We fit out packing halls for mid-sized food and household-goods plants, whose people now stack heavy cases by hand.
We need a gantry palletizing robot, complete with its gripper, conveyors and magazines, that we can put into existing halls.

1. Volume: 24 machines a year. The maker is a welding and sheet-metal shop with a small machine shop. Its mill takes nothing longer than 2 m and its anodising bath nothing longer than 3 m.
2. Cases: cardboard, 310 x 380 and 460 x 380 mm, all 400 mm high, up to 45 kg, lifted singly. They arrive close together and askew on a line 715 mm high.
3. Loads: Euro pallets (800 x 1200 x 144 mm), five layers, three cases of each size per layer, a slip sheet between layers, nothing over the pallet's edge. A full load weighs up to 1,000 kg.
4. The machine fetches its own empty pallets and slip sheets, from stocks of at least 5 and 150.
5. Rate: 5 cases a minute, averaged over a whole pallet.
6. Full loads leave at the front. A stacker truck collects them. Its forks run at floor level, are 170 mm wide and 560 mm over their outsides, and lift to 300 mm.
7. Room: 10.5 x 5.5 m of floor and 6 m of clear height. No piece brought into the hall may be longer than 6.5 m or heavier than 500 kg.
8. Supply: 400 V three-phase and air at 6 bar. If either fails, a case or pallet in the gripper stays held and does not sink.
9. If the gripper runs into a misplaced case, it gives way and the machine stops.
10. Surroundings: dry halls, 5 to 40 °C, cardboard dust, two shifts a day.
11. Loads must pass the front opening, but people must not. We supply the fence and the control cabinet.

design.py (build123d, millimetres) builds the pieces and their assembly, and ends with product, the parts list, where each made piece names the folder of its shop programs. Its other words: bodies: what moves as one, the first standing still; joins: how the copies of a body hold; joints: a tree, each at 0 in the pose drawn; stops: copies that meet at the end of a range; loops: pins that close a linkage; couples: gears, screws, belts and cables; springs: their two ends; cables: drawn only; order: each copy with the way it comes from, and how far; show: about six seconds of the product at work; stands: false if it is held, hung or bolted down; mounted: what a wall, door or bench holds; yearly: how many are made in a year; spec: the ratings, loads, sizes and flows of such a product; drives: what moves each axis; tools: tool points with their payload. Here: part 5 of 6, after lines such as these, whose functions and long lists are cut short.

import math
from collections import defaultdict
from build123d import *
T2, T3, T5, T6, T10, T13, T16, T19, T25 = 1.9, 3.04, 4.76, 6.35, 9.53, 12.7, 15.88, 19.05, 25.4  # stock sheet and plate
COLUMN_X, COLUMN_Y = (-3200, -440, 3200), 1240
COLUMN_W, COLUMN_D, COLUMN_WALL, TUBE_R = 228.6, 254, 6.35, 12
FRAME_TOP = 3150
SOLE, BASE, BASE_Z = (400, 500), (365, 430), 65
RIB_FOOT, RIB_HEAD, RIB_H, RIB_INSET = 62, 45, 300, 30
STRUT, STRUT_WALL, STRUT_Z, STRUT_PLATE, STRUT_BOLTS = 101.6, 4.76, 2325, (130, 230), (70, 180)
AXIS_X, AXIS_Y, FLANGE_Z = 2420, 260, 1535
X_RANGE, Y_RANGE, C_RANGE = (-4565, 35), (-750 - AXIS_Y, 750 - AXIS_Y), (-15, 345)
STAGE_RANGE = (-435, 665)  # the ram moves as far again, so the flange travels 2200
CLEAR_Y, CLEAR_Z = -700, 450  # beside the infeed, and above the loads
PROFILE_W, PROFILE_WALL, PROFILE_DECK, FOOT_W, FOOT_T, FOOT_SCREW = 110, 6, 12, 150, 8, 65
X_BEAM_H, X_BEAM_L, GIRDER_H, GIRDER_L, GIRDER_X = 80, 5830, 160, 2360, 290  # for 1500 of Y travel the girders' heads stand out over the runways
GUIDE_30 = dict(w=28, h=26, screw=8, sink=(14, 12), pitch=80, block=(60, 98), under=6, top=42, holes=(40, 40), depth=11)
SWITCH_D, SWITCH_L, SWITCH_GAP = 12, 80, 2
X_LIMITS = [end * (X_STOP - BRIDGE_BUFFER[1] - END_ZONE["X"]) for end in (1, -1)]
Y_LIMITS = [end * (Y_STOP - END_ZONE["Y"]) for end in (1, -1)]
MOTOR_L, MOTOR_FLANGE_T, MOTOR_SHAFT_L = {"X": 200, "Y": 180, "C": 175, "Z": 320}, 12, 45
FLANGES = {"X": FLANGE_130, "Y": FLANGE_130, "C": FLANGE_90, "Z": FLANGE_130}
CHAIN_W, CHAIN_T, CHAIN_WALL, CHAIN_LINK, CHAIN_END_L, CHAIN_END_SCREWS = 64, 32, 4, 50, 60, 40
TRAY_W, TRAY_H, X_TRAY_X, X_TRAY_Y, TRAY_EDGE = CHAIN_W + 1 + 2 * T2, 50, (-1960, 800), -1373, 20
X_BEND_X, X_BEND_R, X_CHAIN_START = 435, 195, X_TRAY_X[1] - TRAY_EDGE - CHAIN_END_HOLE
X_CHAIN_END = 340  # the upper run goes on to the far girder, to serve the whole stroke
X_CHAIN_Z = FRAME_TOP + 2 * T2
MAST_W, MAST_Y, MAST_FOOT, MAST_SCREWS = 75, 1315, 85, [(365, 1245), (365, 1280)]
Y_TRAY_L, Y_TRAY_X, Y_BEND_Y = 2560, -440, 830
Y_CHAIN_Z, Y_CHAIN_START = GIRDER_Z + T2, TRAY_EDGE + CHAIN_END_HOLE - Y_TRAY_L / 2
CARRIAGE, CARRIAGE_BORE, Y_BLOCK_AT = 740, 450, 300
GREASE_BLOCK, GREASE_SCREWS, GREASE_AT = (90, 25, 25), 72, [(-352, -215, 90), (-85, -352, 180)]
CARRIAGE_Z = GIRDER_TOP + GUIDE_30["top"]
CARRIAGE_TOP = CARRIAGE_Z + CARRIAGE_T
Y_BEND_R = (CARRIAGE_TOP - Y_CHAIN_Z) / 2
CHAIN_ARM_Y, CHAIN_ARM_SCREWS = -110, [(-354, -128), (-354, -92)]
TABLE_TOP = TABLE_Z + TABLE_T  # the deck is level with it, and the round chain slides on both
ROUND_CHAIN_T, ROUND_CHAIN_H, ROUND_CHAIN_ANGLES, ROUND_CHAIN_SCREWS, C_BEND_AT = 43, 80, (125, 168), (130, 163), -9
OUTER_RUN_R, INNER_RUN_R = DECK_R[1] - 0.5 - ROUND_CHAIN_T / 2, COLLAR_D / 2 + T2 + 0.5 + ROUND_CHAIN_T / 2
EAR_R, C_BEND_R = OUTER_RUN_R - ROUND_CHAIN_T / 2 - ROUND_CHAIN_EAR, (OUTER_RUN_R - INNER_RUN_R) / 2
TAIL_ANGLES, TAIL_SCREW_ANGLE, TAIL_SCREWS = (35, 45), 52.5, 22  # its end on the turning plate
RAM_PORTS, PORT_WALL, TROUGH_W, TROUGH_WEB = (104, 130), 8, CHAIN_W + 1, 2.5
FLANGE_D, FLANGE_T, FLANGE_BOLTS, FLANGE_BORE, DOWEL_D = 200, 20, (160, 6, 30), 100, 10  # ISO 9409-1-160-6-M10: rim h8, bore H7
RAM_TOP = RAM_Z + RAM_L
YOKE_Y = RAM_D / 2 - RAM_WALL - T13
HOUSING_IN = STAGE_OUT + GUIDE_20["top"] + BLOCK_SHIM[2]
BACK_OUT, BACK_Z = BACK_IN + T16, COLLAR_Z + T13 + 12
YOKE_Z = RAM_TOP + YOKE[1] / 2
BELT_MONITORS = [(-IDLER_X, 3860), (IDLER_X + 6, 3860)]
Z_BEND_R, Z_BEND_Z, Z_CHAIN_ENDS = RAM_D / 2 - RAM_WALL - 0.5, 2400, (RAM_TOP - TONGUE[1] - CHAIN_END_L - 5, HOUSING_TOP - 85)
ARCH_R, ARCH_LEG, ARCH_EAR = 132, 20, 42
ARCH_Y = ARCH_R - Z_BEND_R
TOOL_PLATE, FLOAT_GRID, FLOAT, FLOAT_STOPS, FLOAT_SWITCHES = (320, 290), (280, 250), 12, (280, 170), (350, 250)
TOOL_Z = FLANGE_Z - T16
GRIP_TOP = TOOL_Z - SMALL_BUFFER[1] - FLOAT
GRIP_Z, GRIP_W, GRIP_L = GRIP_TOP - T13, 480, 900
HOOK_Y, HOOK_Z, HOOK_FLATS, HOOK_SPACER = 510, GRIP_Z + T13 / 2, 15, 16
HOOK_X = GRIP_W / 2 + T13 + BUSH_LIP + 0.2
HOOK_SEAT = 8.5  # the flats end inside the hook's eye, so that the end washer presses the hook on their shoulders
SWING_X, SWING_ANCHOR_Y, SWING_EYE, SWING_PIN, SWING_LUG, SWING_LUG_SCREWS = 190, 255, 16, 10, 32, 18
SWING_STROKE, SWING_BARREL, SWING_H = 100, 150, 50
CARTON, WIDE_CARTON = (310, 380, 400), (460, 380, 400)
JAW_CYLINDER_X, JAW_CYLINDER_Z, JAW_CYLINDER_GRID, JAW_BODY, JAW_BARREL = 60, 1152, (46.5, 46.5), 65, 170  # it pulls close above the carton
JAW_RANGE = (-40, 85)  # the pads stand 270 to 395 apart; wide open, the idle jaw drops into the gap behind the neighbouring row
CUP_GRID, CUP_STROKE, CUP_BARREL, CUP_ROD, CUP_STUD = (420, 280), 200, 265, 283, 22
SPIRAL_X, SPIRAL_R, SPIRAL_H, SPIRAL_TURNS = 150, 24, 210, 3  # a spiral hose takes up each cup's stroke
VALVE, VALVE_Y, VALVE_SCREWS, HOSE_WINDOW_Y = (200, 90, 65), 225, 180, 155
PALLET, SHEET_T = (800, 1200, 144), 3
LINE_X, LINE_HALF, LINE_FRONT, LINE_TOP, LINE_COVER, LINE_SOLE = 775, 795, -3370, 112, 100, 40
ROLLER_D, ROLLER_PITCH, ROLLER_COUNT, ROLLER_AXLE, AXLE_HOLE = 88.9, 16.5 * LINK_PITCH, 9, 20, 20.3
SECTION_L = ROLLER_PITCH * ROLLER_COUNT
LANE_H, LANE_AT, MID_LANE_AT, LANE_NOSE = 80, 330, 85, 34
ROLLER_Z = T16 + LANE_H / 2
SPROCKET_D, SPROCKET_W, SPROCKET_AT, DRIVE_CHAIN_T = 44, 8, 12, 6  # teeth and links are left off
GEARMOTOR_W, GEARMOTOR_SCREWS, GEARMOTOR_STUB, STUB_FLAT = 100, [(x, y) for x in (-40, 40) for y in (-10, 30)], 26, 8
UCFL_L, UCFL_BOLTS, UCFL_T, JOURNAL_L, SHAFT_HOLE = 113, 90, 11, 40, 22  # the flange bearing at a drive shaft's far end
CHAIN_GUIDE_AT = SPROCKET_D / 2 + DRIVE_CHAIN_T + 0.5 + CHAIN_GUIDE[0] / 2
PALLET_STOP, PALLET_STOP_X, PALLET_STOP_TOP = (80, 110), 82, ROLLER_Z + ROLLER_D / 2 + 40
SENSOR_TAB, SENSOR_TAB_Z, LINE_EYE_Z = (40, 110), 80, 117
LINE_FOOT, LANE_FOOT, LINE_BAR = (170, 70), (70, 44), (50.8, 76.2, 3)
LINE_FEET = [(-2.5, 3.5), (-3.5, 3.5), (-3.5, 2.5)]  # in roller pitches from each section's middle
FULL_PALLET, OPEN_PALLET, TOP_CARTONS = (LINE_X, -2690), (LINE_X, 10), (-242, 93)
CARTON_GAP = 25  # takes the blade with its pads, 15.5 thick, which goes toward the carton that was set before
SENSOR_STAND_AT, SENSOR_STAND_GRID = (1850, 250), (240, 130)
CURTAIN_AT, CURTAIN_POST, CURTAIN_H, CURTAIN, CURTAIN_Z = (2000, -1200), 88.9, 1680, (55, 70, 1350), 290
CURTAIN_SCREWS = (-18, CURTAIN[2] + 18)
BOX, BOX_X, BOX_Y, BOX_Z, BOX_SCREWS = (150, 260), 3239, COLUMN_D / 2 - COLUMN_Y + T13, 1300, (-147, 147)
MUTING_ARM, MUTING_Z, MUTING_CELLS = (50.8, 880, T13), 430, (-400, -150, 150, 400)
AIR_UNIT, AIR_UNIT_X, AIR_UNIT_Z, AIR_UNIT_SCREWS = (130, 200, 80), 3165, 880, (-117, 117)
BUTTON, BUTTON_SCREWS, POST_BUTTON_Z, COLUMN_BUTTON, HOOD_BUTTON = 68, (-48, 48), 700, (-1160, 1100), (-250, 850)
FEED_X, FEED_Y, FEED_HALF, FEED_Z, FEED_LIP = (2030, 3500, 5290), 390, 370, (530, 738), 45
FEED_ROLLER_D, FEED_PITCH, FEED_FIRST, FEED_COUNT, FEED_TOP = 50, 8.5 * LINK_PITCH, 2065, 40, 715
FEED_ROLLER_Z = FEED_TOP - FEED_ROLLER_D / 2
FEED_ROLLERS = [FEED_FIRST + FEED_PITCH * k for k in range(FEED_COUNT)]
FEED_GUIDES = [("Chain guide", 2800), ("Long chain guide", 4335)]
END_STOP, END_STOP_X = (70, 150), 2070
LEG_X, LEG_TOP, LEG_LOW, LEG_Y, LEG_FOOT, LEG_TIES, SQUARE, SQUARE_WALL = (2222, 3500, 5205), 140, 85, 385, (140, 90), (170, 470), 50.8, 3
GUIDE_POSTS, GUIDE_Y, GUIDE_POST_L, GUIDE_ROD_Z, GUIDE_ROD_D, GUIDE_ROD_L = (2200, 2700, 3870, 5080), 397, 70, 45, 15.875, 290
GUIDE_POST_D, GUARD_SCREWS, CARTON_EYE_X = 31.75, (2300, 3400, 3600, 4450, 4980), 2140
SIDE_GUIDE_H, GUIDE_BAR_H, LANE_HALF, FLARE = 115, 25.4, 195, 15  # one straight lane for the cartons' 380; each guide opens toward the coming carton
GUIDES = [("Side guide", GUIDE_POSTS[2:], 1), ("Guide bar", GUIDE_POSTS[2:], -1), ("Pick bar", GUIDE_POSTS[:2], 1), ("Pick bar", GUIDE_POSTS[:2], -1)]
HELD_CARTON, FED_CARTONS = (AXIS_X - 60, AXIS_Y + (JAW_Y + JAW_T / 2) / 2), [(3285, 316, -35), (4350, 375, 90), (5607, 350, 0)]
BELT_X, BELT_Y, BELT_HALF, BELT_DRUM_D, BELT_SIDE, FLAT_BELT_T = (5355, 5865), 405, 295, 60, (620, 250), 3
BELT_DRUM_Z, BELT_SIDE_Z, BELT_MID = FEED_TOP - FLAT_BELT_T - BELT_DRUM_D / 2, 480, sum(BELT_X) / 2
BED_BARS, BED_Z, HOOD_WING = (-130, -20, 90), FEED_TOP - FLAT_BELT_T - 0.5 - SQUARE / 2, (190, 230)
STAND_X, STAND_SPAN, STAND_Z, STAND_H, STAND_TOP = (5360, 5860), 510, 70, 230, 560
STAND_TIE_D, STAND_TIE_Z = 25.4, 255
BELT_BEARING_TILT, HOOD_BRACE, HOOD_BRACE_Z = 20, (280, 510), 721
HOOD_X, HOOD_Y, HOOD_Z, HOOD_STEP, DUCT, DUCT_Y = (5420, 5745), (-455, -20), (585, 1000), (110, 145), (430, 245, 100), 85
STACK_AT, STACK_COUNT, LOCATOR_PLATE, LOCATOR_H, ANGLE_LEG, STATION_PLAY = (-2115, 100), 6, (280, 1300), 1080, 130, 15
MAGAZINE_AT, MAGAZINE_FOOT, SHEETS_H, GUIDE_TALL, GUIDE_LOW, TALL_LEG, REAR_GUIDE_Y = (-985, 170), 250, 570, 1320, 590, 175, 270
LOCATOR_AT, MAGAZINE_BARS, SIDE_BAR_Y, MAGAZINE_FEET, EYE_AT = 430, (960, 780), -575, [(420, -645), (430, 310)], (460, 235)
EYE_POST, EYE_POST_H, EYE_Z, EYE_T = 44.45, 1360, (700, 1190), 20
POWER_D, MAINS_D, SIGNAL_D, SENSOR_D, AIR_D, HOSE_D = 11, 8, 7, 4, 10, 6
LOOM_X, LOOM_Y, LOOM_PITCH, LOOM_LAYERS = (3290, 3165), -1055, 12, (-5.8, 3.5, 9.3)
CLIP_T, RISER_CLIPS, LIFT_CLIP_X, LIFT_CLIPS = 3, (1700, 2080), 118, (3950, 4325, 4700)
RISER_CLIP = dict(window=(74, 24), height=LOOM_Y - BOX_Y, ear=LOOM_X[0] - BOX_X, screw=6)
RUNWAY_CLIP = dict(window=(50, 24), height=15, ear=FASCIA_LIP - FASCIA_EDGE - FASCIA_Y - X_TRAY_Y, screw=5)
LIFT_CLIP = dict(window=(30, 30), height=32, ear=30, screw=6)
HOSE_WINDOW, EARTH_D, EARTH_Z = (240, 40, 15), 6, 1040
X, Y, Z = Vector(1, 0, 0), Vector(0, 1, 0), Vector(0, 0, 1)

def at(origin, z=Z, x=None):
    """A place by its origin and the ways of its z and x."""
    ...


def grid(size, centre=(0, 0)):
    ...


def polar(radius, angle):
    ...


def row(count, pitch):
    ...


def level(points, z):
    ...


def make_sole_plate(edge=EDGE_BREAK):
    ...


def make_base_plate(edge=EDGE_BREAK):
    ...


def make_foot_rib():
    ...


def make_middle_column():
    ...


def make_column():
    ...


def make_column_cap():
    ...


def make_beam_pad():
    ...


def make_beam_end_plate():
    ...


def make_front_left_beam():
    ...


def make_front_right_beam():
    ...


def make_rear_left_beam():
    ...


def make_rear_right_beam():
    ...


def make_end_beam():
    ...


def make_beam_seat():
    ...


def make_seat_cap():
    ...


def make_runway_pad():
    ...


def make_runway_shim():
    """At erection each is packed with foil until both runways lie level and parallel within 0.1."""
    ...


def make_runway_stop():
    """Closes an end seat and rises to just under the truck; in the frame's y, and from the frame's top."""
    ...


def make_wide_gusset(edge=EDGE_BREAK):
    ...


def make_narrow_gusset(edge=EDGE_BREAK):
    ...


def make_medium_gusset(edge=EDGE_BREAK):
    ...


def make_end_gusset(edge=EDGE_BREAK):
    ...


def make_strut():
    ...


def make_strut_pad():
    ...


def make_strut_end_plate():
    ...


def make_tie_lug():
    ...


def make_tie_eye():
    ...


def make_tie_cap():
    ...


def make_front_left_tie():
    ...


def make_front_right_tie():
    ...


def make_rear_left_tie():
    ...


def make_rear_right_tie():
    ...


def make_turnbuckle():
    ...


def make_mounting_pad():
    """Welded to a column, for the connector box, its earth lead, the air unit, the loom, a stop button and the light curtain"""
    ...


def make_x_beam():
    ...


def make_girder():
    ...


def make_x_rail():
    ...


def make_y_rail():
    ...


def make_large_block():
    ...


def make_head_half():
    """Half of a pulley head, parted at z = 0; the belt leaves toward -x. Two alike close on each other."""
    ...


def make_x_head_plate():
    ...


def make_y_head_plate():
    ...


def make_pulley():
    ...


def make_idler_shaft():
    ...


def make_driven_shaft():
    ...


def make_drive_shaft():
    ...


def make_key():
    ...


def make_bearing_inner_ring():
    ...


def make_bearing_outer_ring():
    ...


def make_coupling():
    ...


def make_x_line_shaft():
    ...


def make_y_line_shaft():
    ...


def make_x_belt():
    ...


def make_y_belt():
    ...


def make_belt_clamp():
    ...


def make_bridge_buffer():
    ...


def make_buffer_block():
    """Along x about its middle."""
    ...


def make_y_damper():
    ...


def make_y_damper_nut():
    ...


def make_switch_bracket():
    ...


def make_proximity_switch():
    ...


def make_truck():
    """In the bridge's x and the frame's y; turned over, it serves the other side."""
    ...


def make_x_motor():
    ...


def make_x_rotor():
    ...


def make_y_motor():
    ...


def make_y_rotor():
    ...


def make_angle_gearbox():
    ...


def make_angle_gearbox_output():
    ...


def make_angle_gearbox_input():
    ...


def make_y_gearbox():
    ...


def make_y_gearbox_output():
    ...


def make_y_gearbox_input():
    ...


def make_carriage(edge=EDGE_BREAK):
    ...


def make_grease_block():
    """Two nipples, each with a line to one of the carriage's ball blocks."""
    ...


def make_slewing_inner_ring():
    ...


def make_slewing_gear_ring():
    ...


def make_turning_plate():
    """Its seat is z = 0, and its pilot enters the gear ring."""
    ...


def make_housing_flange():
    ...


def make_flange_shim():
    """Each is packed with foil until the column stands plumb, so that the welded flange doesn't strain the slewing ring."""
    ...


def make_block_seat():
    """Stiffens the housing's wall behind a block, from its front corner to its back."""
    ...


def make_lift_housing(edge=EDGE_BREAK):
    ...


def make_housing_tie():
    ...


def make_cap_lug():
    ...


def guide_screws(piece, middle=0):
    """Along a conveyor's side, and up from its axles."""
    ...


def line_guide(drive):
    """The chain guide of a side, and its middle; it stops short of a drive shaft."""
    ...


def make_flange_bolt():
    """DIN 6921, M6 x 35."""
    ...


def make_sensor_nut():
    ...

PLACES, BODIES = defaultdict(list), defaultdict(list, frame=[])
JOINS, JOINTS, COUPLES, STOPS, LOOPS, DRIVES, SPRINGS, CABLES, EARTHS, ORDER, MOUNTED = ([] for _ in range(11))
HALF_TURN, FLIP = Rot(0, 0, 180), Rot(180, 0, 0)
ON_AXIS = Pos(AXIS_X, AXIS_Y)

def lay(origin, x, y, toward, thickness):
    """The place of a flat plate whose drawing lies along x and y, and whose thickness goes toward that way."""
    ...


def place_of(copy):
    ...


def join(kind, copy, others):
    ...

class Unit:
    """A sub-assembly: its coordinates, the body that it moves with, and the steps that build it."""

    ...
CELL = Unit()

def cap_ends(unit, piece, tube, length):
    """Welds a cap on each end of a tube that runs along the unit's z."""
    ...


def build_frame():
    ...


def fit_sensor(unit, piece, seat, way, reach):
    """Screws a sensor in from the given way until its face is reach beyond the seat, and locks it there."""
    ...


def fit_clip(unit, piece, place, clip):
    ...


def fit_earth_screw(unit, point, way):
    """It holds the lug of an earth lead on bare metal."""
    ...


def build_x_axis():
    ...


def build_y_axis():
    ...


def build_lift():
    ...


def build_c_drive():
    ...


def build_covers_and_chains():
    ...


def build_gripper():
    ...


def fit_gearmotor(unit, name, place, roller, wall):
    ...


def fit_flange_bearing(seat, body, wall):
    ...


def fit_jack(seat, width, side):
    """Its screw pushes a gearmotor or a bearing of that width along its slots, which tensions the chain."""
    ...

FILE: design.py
def fit_chain_guides(web, piece, middle):
    """The unit's z = 0 is the web's inner face, and its x the line of the axles."""
    web.fit(piece, [Pos(middle, y) for y in (-CHAIN_GUIDE_AT, CHAIN_GUIDE_AT)])
    web.screws("Button screw M5x25", level(guide_screws(piece, middle), -T3), -Z)


def fit_stop_button(unit, point, screw="Screw M6x12"):
    seat = unit.within(at(point, X, Z))
    seat.fit("Stop button", travel=100)
    seat.screws(screw, [(x, 0, 4) for x in BUTTON_SCREWS], Z)
    return seat


def return_roller(name, body, roller, driver, chain):
    """The far end of a conveyor's chain or belt. The chain turns the rollers between too; they are drawn in one with their axles"""
    axis = next(joint["axis"] for joint in JOINTS if joint["name"] == name)
    CELL.joint(body, "hinge", body, place_of(roller).position, Vector(axis))
    COUPLES.append({"follows": body, "drive": name, "between": [roller, driver], "belt": chain})


def build_pallet_conveyor():
    line = CELL.within(Pos(LINE_X, LINE_FRONT))
    rows, inner = [ROLLER_PITCH * (k + 0.5) for k in range(3 * ROLLER_COUNT)], LINE_HALF - T3
    rollers, rear = [], []
    for side in (1, -1):
        for section, feet in enumerate(LINE_FEET):
            frame = line.bench("conveyor side", Pos(side * LINE_HALF, (section + 0.5) * SECTION_L))
            drive = side if section == 2 else 0
            channel = frame.fit({0: "Conveyor side", 1: "Conveyor drive side", -1: "Conveyor bearing side"}[drive], TURNED[side])
            for k, y in enumerate(feet):
                out = (side, k) == (-1, 0) and section < 2
                place = Pos(side * (LINE_FOOT[0] / 2 - LINE_SOLE if out else -LINE_FOOT[0] / 2), y * ROLLER_PITCH) * TURNED[side if out else -side]
                MOUNTED.append(frame.fit("Conveyor foot", place, -Z, weld=channel))
                if (side, section) == (-1, 0):
                    frame.fit("Sensor tab", lay((0, y * ROLLER_PITCH, SENSOR_TAB_Z), Y, Z, -X, T6), -X, weld=channel)
                    fit_sensor(frame, "Diffuse sensor", (-T6, y * ROLLER_PITCH, LINE_EYE_Z), -X, T6 - 0.5)
            seat = frame.within(at((0, (SECTION_L - ROLLER_PITCH) / 2, ROLLER_Z), X * side, Y))
            if drive:
                fit_jack(seat, JACKED[side], channel)
            fit_chain_guides(frame.within(TURNED[side] * at((-T3, 0, ROLLER_Z), -X, Y)), *line_guide(drive))
            line.take(frame, [X * (side * 180), Z * 400])
        rear.append(channel)
        if side == 1:
            rollers += line.fit("Pallet roller", [at((inner, y, ROLLER_Z), -X) for y in rows[ROLLER_COUNT:-1]], [X * -110, Z * 400])
            shaft = line.fit("Sprocket shaft", at((inner, rows[-1], ROLLER_Z), -X, Y), [X * -110, Z * 400], body="pallet conveyor")
    bar = line.bench("end bar", at((-LINE_HALF, 3 * SECTION_L - 0.5 + LINE_BAR[0] / 2, LINE_TOP - LINE_BAR[1] / 2), X, Y))
    tube = bar.fit("Conveyor end bar")
    cap_ends(bar, "End bar cap", tube, 2 * LINE_HALF)
    earth = Vector(LINE_BAR[0] / 2, 0, 2 * LINE_HALF - 100)
    bar.fit("Earth pad", at(earth, X, Y), X, weld=tube)
    line.take(bar, Y)
    join("weld", tube, rear)
    fit_earth_screw(Unit(bar.frame), earth + X * T13, X)
    fit_gearmotor(line, "pallet conveyor", at((LINE_HALF, rows[-1], ROLLER_Z), X, Y), shaft, T3)
    fit_flange_bearing(line.within(at((-LINE_HALF, rows[-1], ROLLER_Z), -X, Y)), "pallet conveyor", T3)
    lanes = rows[:ROLLER_COUNT]
    for side, body in ((1, "right lane"), (-1, "left lane")):
        places, way = [at((side * inner, y, ROLLER_Z), X * -side) for y in lanes], [X * (-side * 110), Z * 400]
        first = line.fit("Lane roller", places[0], way, body=body)
        rollers += line.fit("Lane roller", places[1:], way)
        fit_lane_rail(line, "Outer lane rail", side * LANE_AT, side)
        chain = line.fit("Pallet drive chain", at((side * (inner - SPROCKET_AT - SPROCKET_W / 2), 1.5 * SECTION_L, ROLLER_Z), X, Y), "threaded")
        return_roller("pallet conveyor", body, first, shaft, chain)
    fit_lane_rail(line, "Middle lane rail", -MID_LANE_AT, 1)
    rollers += line.fit("Middle roller", [at((T6 - MID_LANE_AT, y, ROLLER_Z), X) for y in lanes], [X * 20, Z * 400])
    fit_lane_rail(line, "Middle lane rail", MID_LANE_AT, -1)

    stand = CELL.within(Pos(*SENSOR_STAND_AT))
    MOUNTED.append(stand.fit("Sensor stand plate"))
    stand.fit("Pallet sensor stand", Pos(0, 0, T10))
    stand.screws("Screw M8x20", level(grid(SENSOR_STAND_GRID), T10 + 12), Z)
    build_guarding()
    return rollers

def build_guarding():
    post = CELL.bench("curtain post", Pos(*CURTAIN_AT))
    tube = post.fit("Curtain post", Pos(0, 0, T10))
    MOUNTED.append(post.fit("Curtain foot", way=-Z, weld=tube))
    post.fit("Curtain cap", Pos(0, 0, T10 + CURTAIN_H), weld=tube)
    arm = post.within(Pos((CURTAIN_POST + MUTING_ARM[0]) / 2, 0, MUTING_Z))
    arm.fit("Muting arm", way=X, weld=tube)
    arm.fit("Photocell", [Pos(0, y, MUTING_ARM[2]) * HALF_TURN for y in MUTING_CELLS])
    arm.screws("Screw M5x25", [(0, y, MUTING_ARM[2] + EYE_T) for y in MUTING_CELLS], Z)
    fit_stop_button(post, (CURTAIN_POST / 2, 0, POST_BUTTON_Z))
    CELL.take(post, -Y, 600)
    fit_stop_button(CELL, (COLUMN_X[0] + COLUMN_W / 2 + T13, *COLUMN_BUTTON))
    for x, way in ((CURTAIN_AT[0] - CURTAIN_POST / 2, -X), (COLUMN_X[1] + COLUMN_W / 2 + T13, X)):
        back = Vector(x, CURTAIN_AT[1], CURTAIN_Z)
        CELL.fit("Light curtain", at(back, Z, way), way)
        CELL.screws("Screw M6x12", [back + way * 4 + Z * z for z in CURTAIN_SCREWS], way, aside=(way - Y) * 300)
    CELL.fit("Connector box", at((BOX_X, BOX_Y, BOX_Z), Y, -X), Y)
    CELL.screws("Screw M6x12", [(BOX_X, BOX_Y + 4, BOX_Z + z) for z in BOX_SCREWS], Y)
    CELL.fit("Air unit", at((AIR_UNIT_X, BOX_Y, AIR_UNIT_Z), Y, -X), Y)
    CELL.screws("Screw M6x12", [(AIR_UNIT_X, BOX_Y + 4, AIR_UNIT_Z + z) for z in AIR_UNIT_SCREWS], Y)
    fit_earth_screw(CELL, (BOX_X, BOX_Y, EARTH_Z), Y)
    for z in RISER_CLIPS:
        fit_clip(CELL, "Riser clip", at((LOOM_X[0], BOX_Y, z), Y, X), RISER_CLIP)


def fit_lane_rail(line, piece, x, nose):
    lane = line.bench("lane rail", Pos(x, 0))
    rail = lane.fit(piece, Pos(0, 0, ROLLER_Z) * Rot(0, 90 - 90 * nose, 0))
    MOUNTED.extend(lane.fit("Lane foot", [Pos(nose * (LANE_FOOT[0] / 2 - 8), k * ROLLER_PITCH) * TURNED[nose] for k in (1, ROLLER_COUNT - 1)], -Z, weld=rail))
    if piece == "Outer lane rail":
        lane.fit("Pallet stop", lay((nose * PALLET_STOP_X, 0, PALLET_STOP_TOP - PALLET_STOP[1] / 2), X, Z, Y, T10), Y, weld=rail)
    line.take(lane, [X * (-nose * 20), Z * 400])


def plugged_tube(unit, piece, place, length, way):
    """Square tube with a tapped plug welded on each end, over that length in all."""
    group = unit.bench("cross tube", place * Pos(0, 0, T13))
    cap_ends(group, "Tie plug", group.fit(piece), length - 2 * T13)
    unit.take(group, way)


def build_infeed():
    feed = CELL.bench("infeed", Pos(0, FEED_Y))
    ties, earth = [(x, z) for x in LEG_X for z in LEG_TIES], Vector(LEG_X[1], LEG_Y, sum(LEG_TIES) / 2)
    for side in (1, -1):
        frame, name = feed.bench("infeed side"), SIDES[side].lower()
        first = frame.fit(f"Pick side {name}", Pos(FEED_X[0], side * FEED_HALF))
        second = frame.fit(f"Feed side {name}", Pos(FEED_X[1], side * FEED_HALF), X, weld=first)
        for x, above in zip(LEG_X, (first, [first, second], second)):
            leg = frame.fit("Feed leg", lay((x, side * LEG_Y, 0), X, Z, Y * -side, T10), -Z, weld=above)
            MOUNTED.append(frame.fit("Leg foot", Pos(x, side * (LEG_Y - T10 / 2)), -Z, weld=leg))
        if side == 1:
            frame.fit("Earth pad", at(earth, Y, X), Y, weld="Feed leg-2")
        seat = frame.within(at((FEED_ROLLERS[-1], side * (FEED_HALF + T3), FEED_ROLLER_Z), Y * side, X))
        fit_jack(seat, JACKED[side], second)
        if side == 1:
            for guide in FEED_GUIDES:
                fit_chain_guides(frame.within(at((0, FEED_HALF, FEED_ROLLER_Z), -Y, X)), *guide)
        else:
            fit_flange_bearing(seat, "infeed", T3)
        feed.take(frame, Y * side)
        if side == 1:
            for x, z in ties:
                plugged_tube(feed, "Leg tie", at((x, T10 - LEG_Y, z), Y, X), 2 * (LEG_Y - T10), -Y)
            driven = feed.fit("Feed drive roller", at((FEED_ROLLERS[-1], FEED_HALF, FEED_ROLLER_Z), -Y, X), -Y, body="infeed")
            fit_gearmotor(feed, "infeed", at((FEED_ROLLERS[-1], FEED_HALF + T3, FEED_ROLLER_Z), Y, X), driven, T3)
            rollers = feed.fit("Feed roller", [at((x, FEED_HALF, FEED_ROLLER_Z), -Y) for x in FEED_ROLLERS[1:-1]], -Y)
            last = feed.fit("Feed roller", at((FEED_FIRST, FEED_HALF, FEED_ROLLER_Z), -Y), -Y, body="infeed end")
        feed.screws("Screw M10x20", [(x, side * LEG_Y, z) for x, z in ties], Y * side)
    chain = feed.fit("Feed drive chain", at(((FEED_FIRST + FEED_ROLLERS[-1]) / 2, FEED_HALF - SPROCKET_AT - SPROCKET_W / 2, FEED_ROLLER_Z), Y, X), "threaded")
    return_roller("infeed", "infeed end", last, driven, chain)
    top = feed.within(Pos(0, 0, FEED_Z[1]))
    top.fit("End stop", Pos(FEED_X[0], 0))
    top.screws("Screw M8x20", [(END_STOP_X, y, T5) for y in (-GUIDE_Y, GUIDE_Y)], Z)
    top.fit("Pick guard", Pos(FEED_X[0] + END_STOP[0], FEED_HALF))
    top.fit("Feed guard", Pos(FEED_X[1], FEED_HALF))
    top.screws("Screw M8x16", [(x, GUIDE_Y, T2) for x in GUARD_SCREWS], Z)
    for side, screws in ((-1, [END_STOP_X]), (1, [END_STOP_X, *GUARD_SCREWS])):
        top.fit("Lock nut M8", [at((x, side * GUIDE_Y, -T3), -Z) for x in screws], [Z * -30, Y * (side * 400)])
    for piece, posts, side in GUIDES:
        top.fit("Guide post", [Pos(x, side * GUIDE_Y) for x in posts])
        top.screws("Screw M8x20", [(x, side * GUIDE_Y, -T3) for x in posts], -Z)
        guide = top.bench("side guide")
        bar = guide.fit(piece, at((sum(posts) / 2, side * LANE_HALF, GUIDE_ROD_Z + (20 if piece == "Side guide" else 0)), Z * side, X))
        guide.fit("Guide rod", [at((x, side * (LANE_HALF + T6), GUIDE_ROD_Z), Y * side) for x in posts], Y * side, weld=bar)
        top.take(guide, [Y * (-side * 150), Z * 300])
        top.fit("Star knob", [Pos(x, side * GUIDE_Y, GUIDE_ROD_Z + GUIDE_ROD_D / 2) for x in posts])
    fit_sensor(top, "Diffuse sensor", (CARTON_EYE_X, LANE_HALF + T6, GUIDE_ROD_Z), Y, T6 - 0.5)
    fit_earth_screw(feed, earth + Y * T13, Y)
    CELL.take(feed, X, 3000)

    unit, earth = CELL.bench("spacing belt", Pos(0, BELT_Y)), Vector(BELT_MID, BELT_HALF + T6, STAND_TOP)
    for side in (-1, 1):
        frame = unit.bench("belt side")
        plate = frame.fit("Belt side" if side == -1 else "Belt bearing side", lay((BELT_MID, side * BELT_HALF, BELT_SIDE_Z + BELT_SIDE[1] / 2), X, Z, Y * side, T6))
        y, arches = side * (BELT_HALF + T6 + SQUARE / 2), []
        for x in STAND_X:
            post = frame.fit("Stand post", Pos(x, y, STAND_Z + STAND_H + 5), Y * side, weld=plate)
            frame.fit("Square cap", Pos(x, y, STAND_TOP), weld=post)
            arches.append(frame.fit("Stand arch", at((x - T19 / 2, y, STAND_Z), X, Y), -Z, weld=post))
        frame.fit("Stand tie", at((STAND_X[0] + T19 / 2, y, STAND_TIE_Z), X), -Z, weld=arches)
        if side == -1:
            cover = frame.within(Pos(0, -BELT_Y, HOOD_Z[1]))
            wall = cover.fit("Hood wall", lay((HOOD_X[1], HOOD_Y[0], 0), Y, -Z, X, T3), -Y, weld=plate)
            frame.fit("Hood brace", Pos(HOOD_X[1], -BELT_HALF - T6, HOOD_BRACE_Z) * HALF_TURN, weld=[wall, plate])
            cover.fit("Sensor duct", Pos(HOOD_X[1] + T3, DUCT_Y), weld=wall)
            cover.fit("Drive hood", Pos(HOOD_X[0], HOOD_Y[0]), -Y, weld=wall)
            button = fit_stop_button(frame, (HOOD_X[1] + T3, HOOD_BUTTON[0] - BELT_Y, HOOD_BUTTON[1]), "Screw M6x16")
            button.fit("Lock nut M6", [at((x, 0, -T3), -Z) for x in BUTTON_SCREWS], -Z, 600)
        else:
            frame.fit("Earth pad", at(earth, Y, X), Y, weld=plate)
            seat = frame.within(at((BELT_X[0], BELT_HALF + T6, BELT_DRUM_Z), Y, X) * Rot(0, 0, BELT_BEARING_TILT))
            fit_flange_bearing(seat, "spacing belt", T6)
        frame.fit("Levelling foot", [Pos(x, y + reach) for x in STAND_X for reach in row(2, STAND_SPAN)], -Z)
        unit.take(frame, Y * side)
        if side == -1:
            drum = unit.fit("Drive drum", at((BELT_X[0], -BELT_HALF, BELT_DRUM_Z), Y, X), Y, body="spacing belt")
            fit_gearmotor(unit, "spacing belt", at((BELT_X[0], -BELT_HALF - T6, BELT_DRUM_Z), -Y, X), drum, T6)
            tail = unit.fit("Tail drum", at((BELT_X[1], -BELT_HALF, BELT_DRUM_Z), Y), Y, body="tail drum")
            for x in BED_BARS:
                plugged_tube(unit, "Bed bar", at((BELT_MID + x, -BELT_HALF, BED_Z), Y, X), 2 * BELT_HALF, Y)
            belt = unit.fit("Spacing belt", at((BELT_MID, 0, BELT_DRUM_Z), Y, X), "threaded")
            return_roller("spacing belt", "tail drum", tail, drum, belt)
        unit.screws("Screw M10x20", [(BELT_MID + x, side * (BELT_HALF + T6), BED_Z) for x in BED_BARS], Y * side, aside=Vector(0, side * 300, -BED_Z))
    fit_earth_screw(unit, earth + Y * T13, Y)
    CELL.take(unit, X, 600)
    return rollers, belt


def build_magazines():
    half = [size / 2 + STATION_PLAY for size in PALLET[:2]]
    plates = []
    for side in (-1, 1):
        locator = CELL.bench("locator", Pos(*STACK_AT))
        plates.append(locator.fit("Locator plate", Pos(side * LOCATOR_AT, 0) * TURNED[side]))
        posts = [Pos(side * half[0], half[1], T6) * Rot(0, 0, 225 - 45 * side), Pos(side * (half[0] + T5), -half[1] - 15, T6) * Rot(0, 0, 45 - 45 * side)]
        locator.fit("Locator post", posts, weld=plates[-1])
        CELL.take(locator, Z)
    magazine = CELL.bench("sheet magazine", Pos(*MAGAZINE_AT))
    feet = magazine.fit("Magazine foot", [Pos(side * x, y) for side in (-1, 1) for x, y in MAGAZINE_FEET])
    top = magazine.within(Pos(0, 0, T6))
    corners = [(side * x, y) for side in (-1, 1) for x, y in ((half[0], -half[1]), (half[0] + T5, REAR_GUIDE_Y))]
    for foot, (x, y), turn, kind in zip(feet, corners, (0, 90, 90, 0), ("Tall", "Tall", "Low", "Tall")):
        top.fit(f"{kind} sheet guide", Pos(x, y) * Rot(0, 0, turn), weld=foot)
    top.fit("Low sheet guide", Pos(-half[0] - 20, -half[1] - 20), -Y, weld=feet[0])
    bar = top.within(at((-MAGAZINE_BARS[0] / 2, -half[1] - 60, SQUARE / 2), X, Y))
    cap_ends(bar, "Square cap", bar.fit("Magazine front bar", way=-X, weld=feet[::2]), MAGAZINE_BARS[0])
    for side, pair in ((-1, feet[:2]), (1, feet[2:])):
        bar = top.within(at((side * (half[0] + 60), SIDE_BAR_Y, SQUARE / 2), Y, X))
        cap_ends(bar, "Square cap", bar.fit("Magazine side bar", way=X * side, weld=pair), MAGAZINE_BARS[1])
    posts = [(side * EYE_AT[0], EYE_AT[1]) for side in (-1, 1)]
    for p, foot in zip(posts, feet[1::2]):
        top.fit("Post cap", Pos(*p, EYE_POST_H), weld=top.fit("Photocell post", Pos(*p), weld=foot))
    cells = [(x, y - EYE_POST / 2, z) for x, y in posts for z in EYE_Z]
    for cell in cells:
        top.fit("Photocell", at(cell, -Y, X * -math.copysign(1, cell[0])), -Y, 60)
    top.screws("Screw M5x25", [(x, y - EYE_T, z) for x, y, z in cells], -Y)
    CELL.take(magazine, Z)
    MOUNTED.extend(plates + feet)
    return plates, feet


def under(copies, axis, middle, size):
    """Those of a conveyor's rollers that lie under a load."""
    return [copy for copy in copies if abs(place_of(copy).position.dot(axis) - middle) < size / 2 - 10]


def stack_load(centre, layers, rollers):
    load = CELL.within(Pos(*centre, ROLLER_Z + ROLLER_D / 2))
    below, z = load.fit("Pallet", rests=under(rollers, Y, centre[1], PALLET[1])), PALLET[2]
    for _ in range(layers):
        rows = row(3, CARTON[1] + CARTON_GAP)
        cases = load.fit("Wide carton", [Pos(-(CARTON[0] + CARTON_GAP) / 2, y, z) for y in rows], rests=below)
        cases = cases + load.fit("Carton", [Pos((WIDE_CARTON[0] + CARTON_GAP) / 2, y, z) for y in rows], rests=below)
        below = load.fit("Slip sheet", Pos(0, 0, z + CARTON[2]), rests=cases)
        z += CARTON[2] + SHEET_T
    return load.within(Pos(0, 0, z)), below


def set_out_goods(pads, plates, feet, pallet_rollers, feed_rollers, belt):
    below = plates
    for k in range(STACK_COUNT):
        below = CELL.fit("Pallet", Pos(*STACK_AT, T6 + k * PALLET[2]), Z, 1200, rests=below)
    below = CELL.fit("Pallet", Pos(*MAGAZINE_AT, T6), Z, 1300, rests=feet)
    CELL.fit("Sheet stack", Pos(*MAGAZINE_AT, T6 + PALLET[2]), Z, 1200, rests=below)
    stack_load(FULL_PALLET, 3, pallet_rollers)
    top, sheet = stack_load(OPEN_PALLET, 2, pallet_rollers)
    top.fit("Carton", [Pos(x, 0) for x in TOP_CARTONS], rests=sheet)
    held = CELL.fit("Carton", Pos(*HELD_CARTON, FEED_TOP) * Rot(0, 0, 90), [X * 600, Z * 600], body="carton")
    for x, y, turn in FED_CARTONS:
        CELL.fit("Carton", Pos(x, y, FEED_TOP) * Rot(0, 0, turn), Z, 500, rests=under(feed_rollers, X, x, CARTON[0]) or belt)
    CELL.within(body="gripper").joint("carton", "slide", "carton", (*HELD_CARTON, FEED_TOP), -Z, (0, FEED_TOP + 2 * STAGE_RANGE[1] - 5), loose=True,
                                      after={"Y": CLEAR_Y, "Z": STAGE_RANGE[1], "rear jaw": JAW_RANGE[1]}, holds_by=[pads[1], held])


def on(unit, *points):
    """Corners of a cable's way, fast to that unit's body."""
    return [(unit.body, Vector(unit.point(p))) for p in points]


def around(unit, radius, start, end):
    """Corners that lead a cable along an arc about the unit's z."""
    count = math.ceil(math.radians(abs(end - start)) * radius / min(80, radius / 2))
    step = (end - start) / count
    return on(unit, *(polar(radius / math.cos(math.radians(step / 2)), start + (k + 0.5) * step) for k in range(count)))


def plug(copy, point, way, lead=60):
    """The last two corners of a cable that ends on a copy, in that copy's coordinates."""
    body = next(name for name, members in BODIES.items() if copy in members)
    return on(Unit(place_of(copy), body), Vector(point) + way * lead, point)


def lane(loom, across, layer):
    """One cable's place in a loom that starts upward, carried round the loom's corners."""
    shift, way, corners = Vector(across * LOOM_PITCH, LOOM_LAYERS[layer]), Z, []
    for (body, a), (_, b) in zip(loom, loom[1:]):
        onward = (b - a).normalized()
        lean = shift.dot(onward) / (1 + way.dot(onward))
        corners.append((body, a + shift - way * lean))
        shift, way = shift - (way + onward) * lean, onward
    return corners + [(loom[-1][0], loom[-1][1] + shift)]


def cable(diameter, corners, finish="#303032 plastic", ease=50):
    """Each corner is rounded from ease before it to ease after it."""
    through = []
    for k, ((body, a), (other, b)) in enumerate(zip(corners, corners[1:])):
        way, length = (b - a).normalized(), (b - a).length
        spots = [(body, ease), (other, length - ease)] if length > 2 * ease + 1 else [(body, length / 2)]
        if k == 0:
            spots[0] = (body, 0)
        if k == len(corners) - 2:
            spots[-1] = (other, length)
        through += [[name, [round(v, 1) for v in a + way * run], [round(v, 3) for v in way]] for name, run in spots]
    CABLES.append({"d": diameter, "finish": finish, "through": through})


def lay_loom():
    """From the connector box up the column, through the X, Y and round chains, over the lift, through its chain and down the ram."""
    bridge, carriage, column, ram = CELL.within(Pos(AXIS_X, 0), "bridge"), *(CELL.within(ON_AXIS, body) for body in ("carriage", "column", "ram"))
    low, high, tray, arm = X_CHAIN_Z + CHAIN_T / 2, X_CHAIN_Z + 2 * X_BEND_R - CHAIN_T / 2, Y_CHAIN_Z + CHAIN_T / 2, CARRIAGE_TOP - CHAIN_T / 2
    mast, ring, arch = X_CHAIN_END + CHAIN_END_L + 25, TABLE_TOP + ROUND_CHAIN_H / 2, ARCH_R - CHAIN_T / 2
    runway, clip_y = FRAME_TOP + T2 + RUNWAY_CLIP["height"], BACK_OUT + LIFT_CLIP["height"]
    riser = on(CELL, (LOOM_X[0], LOOM_Y, BOX_Z + BOX[1] / 2), (LOOM_X[0], LOOM_Y, STRUT_Z + 125), (LOOM_X[1], LOOM_Y, STRUT_Z + 315), (LOOM_X[1], LOOM_Y, low + 15))
    to_bridge = riser + on(CELL, (LOOM_X[1], X_TRAY_Y, runway))
    to_bridge += on(CELL, (X_TRAY_X[1] + 200, X_TRAY_Y, runway), (X_TRAY_X[1] + 60, X_TRAY_Y, low + 6), (X_CHAIN_START + 20, X_TRAY_Y, low))
    to_bridge += around(Unit(place_of("X chain bend-1"), "X chain"), X_BEND_R - CHAIN_T / 2, 270, 90)
    to_bridge += on(bridge, (X_CHAIN_END + 10, X_TRAY_Y, high), (mast, X_TRAY_Y, high + 18), (mast, X_TRAY_Y, high - 70), (mast, 45 - MAST_Y, tray + 85))
    to_carriage = to_bridge + on(bridge, (mast, 45 - MAST_Y, tray + 22), (GIRDER_X - 60, 45 - MAST_Y, tray + 22), (Y_TRAY_X + 120, -MAST_Y, tray + 6),
                                 (Y_TRAY_X, -MAST_Y, tray + 6), (Y_TRAY_X, Y_CHAIN_START, tray))
    to_carriage += around(Unit(place_of("Y chain bend-1"), "Y chain"), Y_BEND_R - CHAIN_T / 2, 270, 90)
    to_carriage += on(carriage, (Y_TRAY_X, CHAIN_ARM_Y + 15, arm), (Y_TRAY_X, CHAIN_ARM_Y - 90, arm - 22), (Y_TRAY_X, CHAIN_ARM_Y - 90, ring))
    deck = carriage.within(Pos(0, 0, ring))
    to_column = to_carriage + around(deck, OUTER_RUN_R, ROUND_CHAIN_ANGLES[1] + 10, TAIL_ANGLES[0] - 10)
    to_column += around(Unit(place_of("C chain bend-1") * Pos(-INNER_RUN_R - C_BEND_R, 0, ROUND_CHAIN_H / 2), "C chain"), OUTER_RUN_R, 8, 0)
    to_column += around(Unit(place_of("C chain bend-1") * Pos(0, 0, ROUND_CHAIN_H / 2), "C chain"), C_BEND_R, 360, 180)
    to_column += around(deck.within(body="column"), INNER_RUN_R, C_BEND_AT, TAIL_SCREW_ANGLE + 10) + on(column, (LIFT_CLIP_X, clip_y, ring + 160))

    beside_girder = on(bridge, (mast - 40, 120 - MAST_Y, tray + 20), (mast - 40, GIRDER_L / 2 - 250, tray + 20))
    down_back = to_column + on(column, (LIFT_CLIP_X, clip_y, 4200), (-20, clip_y + 30, 4200))
    behind_motor = on(column, (-HOUSING_IN, clip_y + 40, 4170))
    motors = (("X", riser, 2.5), ("Y", to_bridge + beside_girder, 1.5), ("C", to_carriage + on(deck, (Y_TRAY_X, CHAIN_ARM_Y - 90, 200)), -1.5), ("Z", down_back + behind_motor, -0.5))
    for axis, loom, across in motors:
        for layer, diameter in enumerate((POWER_D, SIGNAL_D)):
            socket = plug(f"{axis} motor-1", (FLANGES[axis]["side"] / 2 + 22, 30 * layer - 15, MOTOR_L[axis] - 55), X)
            cable(diameter, lane(loom, -across, layer) + socket)

    x_line, y_line = COLUMN_Y - PROFILE_W / 2 - 7, PROFILE_W / 2 + 7 - GIRDER_X
    along_end = riser + on(CELL, (LOOM_X[1] + 40, LOOM_Y + 200, low), (LOOM_X[1] + 40, x_line - 40, low))
    ledge = [on(CELL, (X_BEAM_L / 2 - 30, x_line - 35, low + 15), (X_BEAM_L / 2 - 140, x_line, low + 15), (x + 200, x_line, low + 15), (x + 90, x_line - 45, low + 15)) for x in X_LIMITS]
    across_bridge = to_bridge + on(bridge, (mast, 45 - MAST_Y, tray + 40), (y_line + 140, 45 - MAST_Y, tray + 50))
    past_head = on(bridge, (y_line + 35, 70 - MAST_Y, tray + 40))
    along_girder = on(bridge, (y_line + 35, Y_LIMITS[1], tray + 10), (y_line, Y_LIMITS[1] + 120, tray), (y_line, Y_LIMITS[0] - 120, tray))
    leads = [(along_end, 2.7, ledge[0]), (along_end, 2.3, ledge[1]), (across_bridge, 1.7, past_head + along_girder), (across_bridge, 1.3, past_head)]
    leads += [(down_back, -0.6, []), (to_column + on(column, (LIFT_CLIP_X, clip_y, LIFT_CLIPS[-1] + 120)), -0.2, [])]
    leads += [(down_back, 0.2, on(column, (BELT_MONITORS[0][0] - 15, clip_y + 50, 4120))), (to_column, 0.6, [])]
    sensors = [f"Proximity switch-{number}" for number in range(1, 7)] + ["Diffuse sensor-1", "Diffuse sensor-2"]
    for sensor, (loom, across, onward) in zip(sensors, leads):
        cable(SENSOR_D, lane(loom, -across, 2) + onward + plug(sensor, (0, 0, SWITCH_L), Z, 25))

    run, duct = Z_BEND_R - CHAIN_T / 2, TROUGH_W / 2 + TROUGH_WEB + 6
    over = on(column, (LIFT_CLIP_X, clip_y, LIFT_CLIPS[0] + 150), (LIFT_CLIP_X, clip_y, LIFT_CLIPS[-1] + 130), (0, ARCH_Y + arch, LIFT_CLIPS[-1] + 330))
    over += around(Unit(place_of("Chain arch-1"), "column"), arch, 90, 270) + around(Unit(place_of("Z chain bend-1"), "Z chain"), run, 90, 270)
    over += on(ram, (0, run, Z_CHAIN_ENDS[0] + 30), (0, run - 20, Z_CHAIN_ENDS[0] + 70))
    for layer, (diameter, finish) in enumerate(((AIR_D, AIR), (SIGNAL_D, "#303032 plastic"))):
        y, x = 10 * layer - 4, 40 * layer - 20
        down = on(ram, (y - 14, run - 20, RAM_TOP + 45), (duct, y, RAM_TOP + 45), (duct, y, RAM_TOP - 20), (duct, y, TOOL_Z + 20), (duct, y, GRIP_TOP + 12), (x, y + 50, GRIP_TOP + 12))
        rise = on(ram.within(body="gripper"), *((x, VALVE_Y - 58, GRIP_TOP + z) for z in (12, 60, VALVE[2] + 60)))
        cable(diameter, lane(to_column, -0.5, layer) + lane(over, -0.5, layer) + down + rise + plug("Valve terminal-1", (x, 0, VALVE[2]), Z), finish)


def lay_grease_lines():
    """Round the carriage's edge to its four ball blocks."""
    carriage, edge, low = CELL.within(ON_AXIS, "carriage"), CARRIAGE / 2 + 12, CARRIAGE_Z - 15
    for number, (source, port) in enumerate([(source, port) for source in (2, 1) for port in row(2, 30)], 5):
        start = plug(f"Grease block-{source}", (port, GREASE_BLOCK[1] / 2, GREASE_BLOCK[2] / 2), Y, 18)[::-1]
        way = [(edge, -edge, CARRIAGE_TOP + GREASE_BLOCK[2] / 2), (edge, 40 - edge, low)] if source == 2 else [(-edge, GREASE_AT[0][1] + port, low)]
        cable(SENSOR_D, start + on(carriage, *way) + plug(f"Large block-{number}", (GUIDE_30["block"][0] / 2, GUIDE_30["top"] - 15, 0), X, 37), "#d8d8d0 plastic", 12)


def lay_station_cables():
    """From the connector box down the column, under the infeed, and behind the stations."""
    floor, rear, cross = 12, FEED_Y + FEED_HALF + 150, LEG_X[1] + 650
    drop = on(CELL, (LOOM_X[0], LOOM_Y, BOX_Z - BOX[1] / 2), (LOOM_X[0], LOOM_Y, 2 * RIB_H), (LOOM_X[0], LOOM_Y + 100, RIB_H), (LOOM_X[0], LOOM_Y + 100, floor))
    to_infeed = drop + on(CELL, (cross, FEED_Y - FEED_HALF, floor))
    behind = to_infeed + on(CELL, (cross, rear, floor))
    under_frame = to_infeed + on(CELL, *((x, FEED_Y - FEED_HALF + 40, z) for x, z in ((cross, 100), (cross, FEED_Z[0] - 16), (LEG_X[2] + 60, FEED_Z[0] - 16))))
    runs = [(MAINS_D, behind + on(CELL, (LINE_X + LINE_HALF + 150, rear, floor)) + plug("Gearmotor-1", (50, 40, 50), X, 100)),
            (MAINS_D, behind + on(CELL, (cross, rear - 90, FEED_Z[0] + 100)) + plug("Gearmotor-2", (-50, 40, 50), -X)),
            (MAINS_D, under_frame + plug("Gearmotor-3", (-50, 60, 50), -X, 40))]
    line, left = CURTAIN_AT[1] + 150, LINE_X - LINE_HALF - 160
    front = drop + on(CELL, (COLUMN_X[2] - SOLE[0], LOOM_Y + 100, 3), (LINE_X + LINE_HALF + 600, line, 3))
    for number in (1, 2):
        x, eye = (place_of(f"Light curtain-{number}") * Pos(180, 0)).position.X, f"Diffuse sensor-{number + 2}"
        runs.append((SENSOR_D, front + on(CELL, (x, line, 3)) + plug(f"Light curtain-{number}", (35, 0, 0), -Z, 80)))
        runs.append((SENSOR_D, front + on(CELL, (left, line, 3), (left, place_of(eye).position.Y, 3)) + plug(eye, (0, 0, SWITCH_L), Z, 60)))
    up_post = front + on(CELL, *((CURTAIN_AT[0] + 130, CURTAIN_AT[1], z) for z in (3, MUTING_Z + 20)))
    runs += [(SENSOR_D, up_post + plug(f"Photocell-{number}", (-30, 0, EYE_T / 2), -X, 30)) for number in range(5, 9)]
    to_left = front + on(CELL, (left + 100, line, 3), (left, line + 100, 3), (COLUMN_X[0] + 260, line + 100, 3), (COLUMN_X[0] + 180, line - 50, 2 * RIB_H))
    to_hood = to_infeed + on(CELL, *((x, HOOD_BUTTON[0], floor) for x in (LEG_X[2], HOOD_X[1] + 30)))
    runs += [(SENSOR_D, way + plug(f"Stop button-{number}", (-BUTTON / 2, 0, 28), -X)) for number, way in enumerate((up_post, to_left, to_hood), 1)]
    for diameter, x, finish in ((AIR_D, 14, AIR), (SENSOR_D, 28, "#9c9da0 plastic")):
        cable(diameter, on(CELL, *((AIR_UNIT_X + x, BOX_Y + 35, z) for z in (AIR_UNIT_Z + AIR_UNIT[1] / 2, BOX_Z - BOX[1] / 2))), finish)
    runs.append((SENSOR_D, behind + on(CELL, (FEED_X[0], rear - 30, floor), (FEED_X[0], SENSOR_STAND_AT[1] + 130, floor)) + plug("Pallet sensor stand-1", (-120, 53, 80), Y)))
    eye = place_of("Diffuse sensor-5").position
    runs.append((SENSOR_D, behind + on(CELL, (eye.X, rear - 70, floor), (eye.X, rear - 90, eye.Z)) + plug("Diffuse sensor-5", (0, 0, SWITCH_L), Z, 25)))
    pallets, gantry, infeed, spacer = EARTHS
    for lug in (pallets, infeed, spacer):
        runs.append((EARTH_D, behind + on(CELL, (lug[0][1].X + math.copysign(150, cross - lug[0][1].X), rear + 20, floor)) + lug))
    cable(EARTH_D, on(CELL, (BOX_X - 35, BOX_Y + 45, BOX_Z - BOX[1] / 2), (BOX_X - 35, BOX_Y + 45, EARTH_Z + 60)) + gantry, EARTH_GREEN, 20)
    for number in range(1, 5):
        x = place_of(f"Photocell-{number}").position.X
        past = x + math.copysign(165, x - MAGAZINE_AT[0])
        way = on(CELL, (past, rear, floor), (past, MAGAZINE_AT[1] + EYE_AT[1] - 32, floor), (x, MAGAZINE_AT[1] + EYE_AT[1] - 50, 200))
        runs.append((SENSOR_D, behind + way + plug(f"Photocell-{number}", (-20, 0, EYE_T), Z, 12)))
    for (diameter, corners), offset in zip(runs, row(len(runs), 1.8)):
        cable(diameter, [(body, p + X * offset) for body, p in corners[:4]] + corners[4:], "#9c9da0 plastic")


def spiral_hose(head, number, hand, side):
    """Corners that wind down beside a cup's cylinder to the cup's port; the lower half goes with the cup."""
    port = plug(f"Suction cup-{number}", (-hand * 9, 0, 2), X * -hand, 40)
    (body, end), step = port[-1], 60
    count, corners = SPIRAL_TURNS * 360 // step, []
    for k in range(count):
        x, y = polar(SPIRAL_R / math.cos(math.radians(step / 2)), 90 - (k + 0.5) * step)
        corner = (hand * (SPIRAL_X + x), side * (CUP_GRID[1] / 2 - SPIRAL_R + y), end.Z + SPIRAL_H * (1 - (k + 0.5) / count))
        corners += on(head if k < count / 2 else head.within(body=body), corner)
    return corners + port

def lay_hoses():
    """From the valve terminal to each cylinder's two ports and its switches, to the float's switches and the ejector, and from there to the cups."""
    head, top, below = CELL.within(ON_AXIS, "gripper"), GRIP_TOP + 10, GRIP_Z - 22
    ports = iter([(x, -VALVE[1] / 2, z) for z in (13, 23) for x in row(13, 11)])

    def from_valves(side, x):
        """To above the deck's window on that side."""
        start = plug("Valve terminal-1", next(ports), -Y, 22)[::-1]
        past = math.copysign(FLANGE_D / 2, x)
        return start + on(head, *([(past, HOSE_WINDOW_Y, top), (past, -HOSE_WINDOW_Y, top)] if side < 0 else []), (x, side * HOSE_WINDOW_Y, top + 16))

    for number, side in enumerate(SIDES, 1):
        lines = ((HOSE_D, AIR, 16, 30), (HOSE_D, AIR, JAW_BARREL - 16, SWING_BARREL), (SENSOR_D, "#303032 plastic", JAW_BARREL / 2, 90))
        for k, (diameter, finish, jaw_port, hook_port) in enumerate(lines):
            x, lug = side * (JAW_CYLINDER_X - 8 * k), side * (SWING_X - 8 * k)
            drop, over = on(head, (x, side * HOSE_WINDOW_Y, below - 20)), on(head, (lug, side * (SWING_ANCHOR_Y - 20), top + 80))
            cable(diameter, from_valves(side, x) + drop + plug(f"Jaw cylinder-{number}", (0, -JAW_BODY / 2, jaw_port), -Y, 30), finish, 20)
            cable(diameter, from_valves(side, lug) + over + plug(f"Hook cylinder-{number}", (hook_port, 23, 0), Y, 30), finish, 20)
    for number, (x, y) in enumerate(grid(CUP_GRID), 1):
        hand, side = math.copysign(1, x), math.copysign(1, y)
        for across, z in ((105, -12), (97, 12 - CUP_BARREL)):
            drop = on(head, (hand * across, side * HOSE_WINDOW_Y, below))
            cable(HOSE_D, from_valves(side, hand * (across - 25)) + drop + plug(f"Cup cylinder-{number}", (0, side * 14, z), Y * side, 22), AIR, 20)
        past = hand * (FLANGE_D / 2 + 10)
        over = on(head, *([(past, -HOSE_WINDOW_Y, top), (past, HOSE_WINDOW_Y, top)] if side > 0 else []), *((hand * 88, side * HOSE_WINDOW_Y, z) for z in (top + 16, below - 30)))
        cable(HOSE_D, plug("Vacuum ejector-1", (-hand * (30 + 10 * side), -VALVE[1] / 2, 18), -Y, 22)[::-1] + over + spiral_hose(head, number, hand, side), AIR, 20)
        switch = hand * FLOAT_SWITCHES[0] / 2
        rise = on(head, (switch, side * HOSE_WINDOW_Y, top + 78))
        cable(SENSOR_D, from_valves(side, switch) + rise + plug(f"Proximity switch-{number + 6}", (0, 0, SWITCH_L), Z, 27), ease=20)
    for diameter, x, finish in ((HOSE_D, 25, AIR), (SENSOR_D, -25, "#303032 plastic")):
        cable(diameter, from_valves(-1, x) + on(head, (x, -HOSE_WINDOW_Y, top + 83)) + plug("Vacuum ejector-1", (-x, 0, VALVE[2]), Z, 28), finish, 20)


AIR, EARTH_GREEN = "#26303c plastic", "#7fae2a plastic"
SIDES, BAYS, TURNED = {-1: "Front", 1: "Rear"}, ("left", "right"), {-1: HALF_TURN, 1: Location()}
HANDS, JACKED = {-1: "left", 1: "right"}, {-1: UCFL_L, 1: GEARMOTOR_W}
BEAMS, RANGES = {"X": (X_BEAM_H, X_BEAM_L), "Y": (GIRDER_H, GIRDER_L)}, {"X": X_RANGE, "Y": Y_RANGE, "Z": STAGE_RANGE}
LIMITS = {"X": X_LIMITS, "Y": Y_LIMITS}
HOOK_PLACE, YOKE_PLACE = at((-HOOK_X - HOOK_SEAT, HOOK_Y, HOOK_Z), X, -Z), at((0, YOKE_Y, YOKE_Z), -Y, X)
# At the joint, in N or N m, and mm or degrees a second. Motors run 3000 rpm, gearing passes 93%, and air is at 6 bar.
# The drives keep each servo's peak within its gearbox's rating.
RATINGS = {
    "X": dict(rated=1650, peak=3350, speed=1400),  # 8 N m x 10 on a radius of 44.6
    "Y": dict(rated=1000, peak=2240, speed=1300),  # 4.8 N m x 10 on a radius of 44.6
    "C": dict(rated=280, peak=620, speed=175),  # 3.2 N m x 16 x 122 / 19
    "Z": dict(rated=5300, peak=7000, speed=700),  # 14.3 N m x 12 on a radius of 30; the flange runs 1400
    "jaw": dict(rated=1050, peak=1050, speed=300),  # bore 50 less rod 16, as it closes by pulling
    "hooks": dict(rated=24, peak=27, speed=120),  # 690 and 750 N on an arm of 36 at the least
    "cup": dict(rated=155, peak=185, speed=400),
    "conveyor": dict(rated=45, peak=90, speed=420),
}

build_frame()
build_x_axis()
build_y_axis()
build_lift()
build_c_drive()
build_covers_and_chains()
set_out_goods(build_gripper(), *build_magazines(), build_pallet_conveyor(), *build_infeed())
lay_loom()
lay_grease_lines()
lay_station_cables()
lay_hoses()


def copies(name, piece):
    return [place * piece for place in PLACES[name]]


if __name__ == "__main__":
    assembly = Compound(children=[
        *copies("Sole plate", make_sole_plate()),  # Sole plate
        *copies("Column", make_column()),  # Column
        *copies("Base plate", make_base_plate()),  # Base plate
        *copies("Foot rib", make_foot_rib()),  # Foot rib
        *copies("Column cap", make_column_cap()),  # Column cap
        *copies("Beam pad", make_beam_pad()),  # Beam pad
        *copies("Strut pad", make_strut_pad()),  # Strut pad
        *copies("Tie lug", make_tie_lug()),  # Tie lug
        *copies("Mounting pad", make_mounting_pad()),  # Mounting pad
        *copies("Middle column", make_middle_column()),  # Middle column
        *copies("Strut", make_strut()),  # Strut
        *copies("Strut end plate", make_strut_end_plate()),  # Strut end plate
        *copies("End beam", make_end_beam()),  # End beam
        *copies("Beam end plate", make_beam_end_plate()),  # Beam end plate
        *copies("End gusset", make_end_gusset()),  # End gusset
        *copies("Front left beam", make_front_left_beam()),  # Front left beam
        *copies("Wide gusset", make_wide_gusset()),  # Wide gusset
        *copies("Narrow gusset", make_narrow_gusset()),  # Narrow gusset
        *copies("Beam seat", make_beam_seat()),  # Beam seat
        *copies("Seat cap", make_seat_cap()),  # Seat cap
        *copies("Runway stop", make_runway_stop()),  # Runway stop
        *copies("Runway pad", make_runway_pad()),  # Runway pad
        *copies("Front left tie", make_front_left_tie()),  # Front left tie
        *copies("Tie cap", make_tie_cap()),  # Tie cap
        *copies("Tie eye", make_tie_eye()),  # Tie eye
        *copies("Turnbuckle", make_turnbuckle()),  # Turnbuckle
        *copies("Front right beam", make_front_right_beam()),  # Front right beam
        *copies("Medium gusset", make_medium_gusset()),  # Medium gusset
        *copies("Front right tie", make_front_right_tie()),  # Front right tie
        *copies("Rear left beam", make_rear_left_beam()),  # Rear left beam
        *copies("Rear left tie", make_rear_left_tie()),  # Rear left tie
        *copies("Rear right beam", make_rear_right_beam()),  # Rear right beam
        *copies("Rear right tie", make_rear_right_tie()),  # Rear right tie
        *copies("Runway shim", make_runway_shim()),  # Runway shim
        *copies("X beam", make_x_beam()),  # X beam
        *copies("X rail", make_x_rail()),  # X rail
        *copies("Large block", make_large_block()),  # Large block
        *copies("Drive shaft", make_drive_shaft()),  # Drive shaft
        *copies("Key", make_key()),  # Key
        *copies("Pulley", make_pulley()),  # Pulley
        *copies("Bearing inner ring", make_bearing_inner_ring()),  # Bearing inner ring
        *copies("Bearing outer ring", make_bearing_outer_ring()),  # Bearing outer ring
        *copies("Head half", make_head_half()),  # Head half
        *copies("X head plate", make_x_head_plate()),  # X head plate
        *copies("Driven shaft", make_driven_shaft()),  # Driven shaft
        *copies("Coupling", make_coupling()),  # Coupling
        *copies("X line shaft", make_x_line_shaft()),  # X line shaft
        *copies("Idler shaft", make_idler_shaft()),  # Idler shaft
        *copies("Switch bracket", make_switch_bracket()),  # Switch bracket
        *copies("Proximity switch", make_proximity_switch()),  # Proximity switch
        *copies("Sensor nut", make_sensor_nut()),  # Sensor nut
        *copies("Angle gearbox", make_angle_gearbox()),  # Angle gearbox
        *copies("Angle gearbox output", make_angle_gearbox_output()),  # Angle gearbox output
        *copies("Angle gearbox input", make_angle_gearbox_input()),  # Angle gearbox input
        *copies("X motor", make_x_motor()),  # X motor
        *copies("X rotor", make_x_rotor()),  # X rotor
        *copies("Truck", make_truck()),  # Truck
        *copies("Belt clamp", make_belt_clamp()),  # Belt clamp
        *copies("Flange bolt", make_flange_bolt()),  # Flange bolt
        *copies("Buffer block", make_buffer_block()),  # Buffer block
        *copies("Bridge buffer", make_bridge_buffer()),  # Bridge buffer
        *copies("X belt", make_x_belt()),  # X belt
        *copies("Girder", make_girder()),  # Girder
        *copies("Y rail", make_y_rail()),  # Y rail
        *copies("Y head plate", make_y_head_plate()),  # Y head plate
        *copies("Y line shaft", make_y_line_shaft()),  # Y line shaft
        *copies("Y gearbox", make_y_gearbox()),  # Y gearbox
        *copies("Y gearbox output", make_y_gearbox_output()),  # Y gearbox output
        *copies("Y gearbox input", make_y_gearbox_input()),  # Y gearbox input
        *copies("Y motor", make_y_motor()),  # Y motor
        *copies("Y rotor", make_y_rotor()),  # Y rotor
        *copies("Y damper", make_y_damper()),  # Y damper
        *copies("Y damper nut", make_y_damper_nut()),  # Y damper nut
        *copies("Carriage", make_carriage()),  # Carriage
        *copies("Grease block", make_grease_block()),  # Grease block
        *copies("Y belt", make_y_belt()),  # Y belt
        *copies("Slewing inner ring", make_slewing_inner_ring()),  # Slewing inner ring
        *copies("Slewing gear ring", make_slewing_gear_ring()),  # Slewing gear ring
        *copies("Turning plate", make_turning_plate()),  # Turning plate
        *copies("Flange shim", make_flange_shim()),  # Flange shim
        *copies("Lift housing", make_lift_housing()),  # Lift housing
        *copies("Housing tie", make_housing_tie()),  # Housing tie
        *copies("Cap lug", make_cap_lug()),  # Cap lug
        *copies("Housing flange", make_housing_flange()),  # Housing flange
        *copies("Block seat", make_block_seat()),  # Block seat
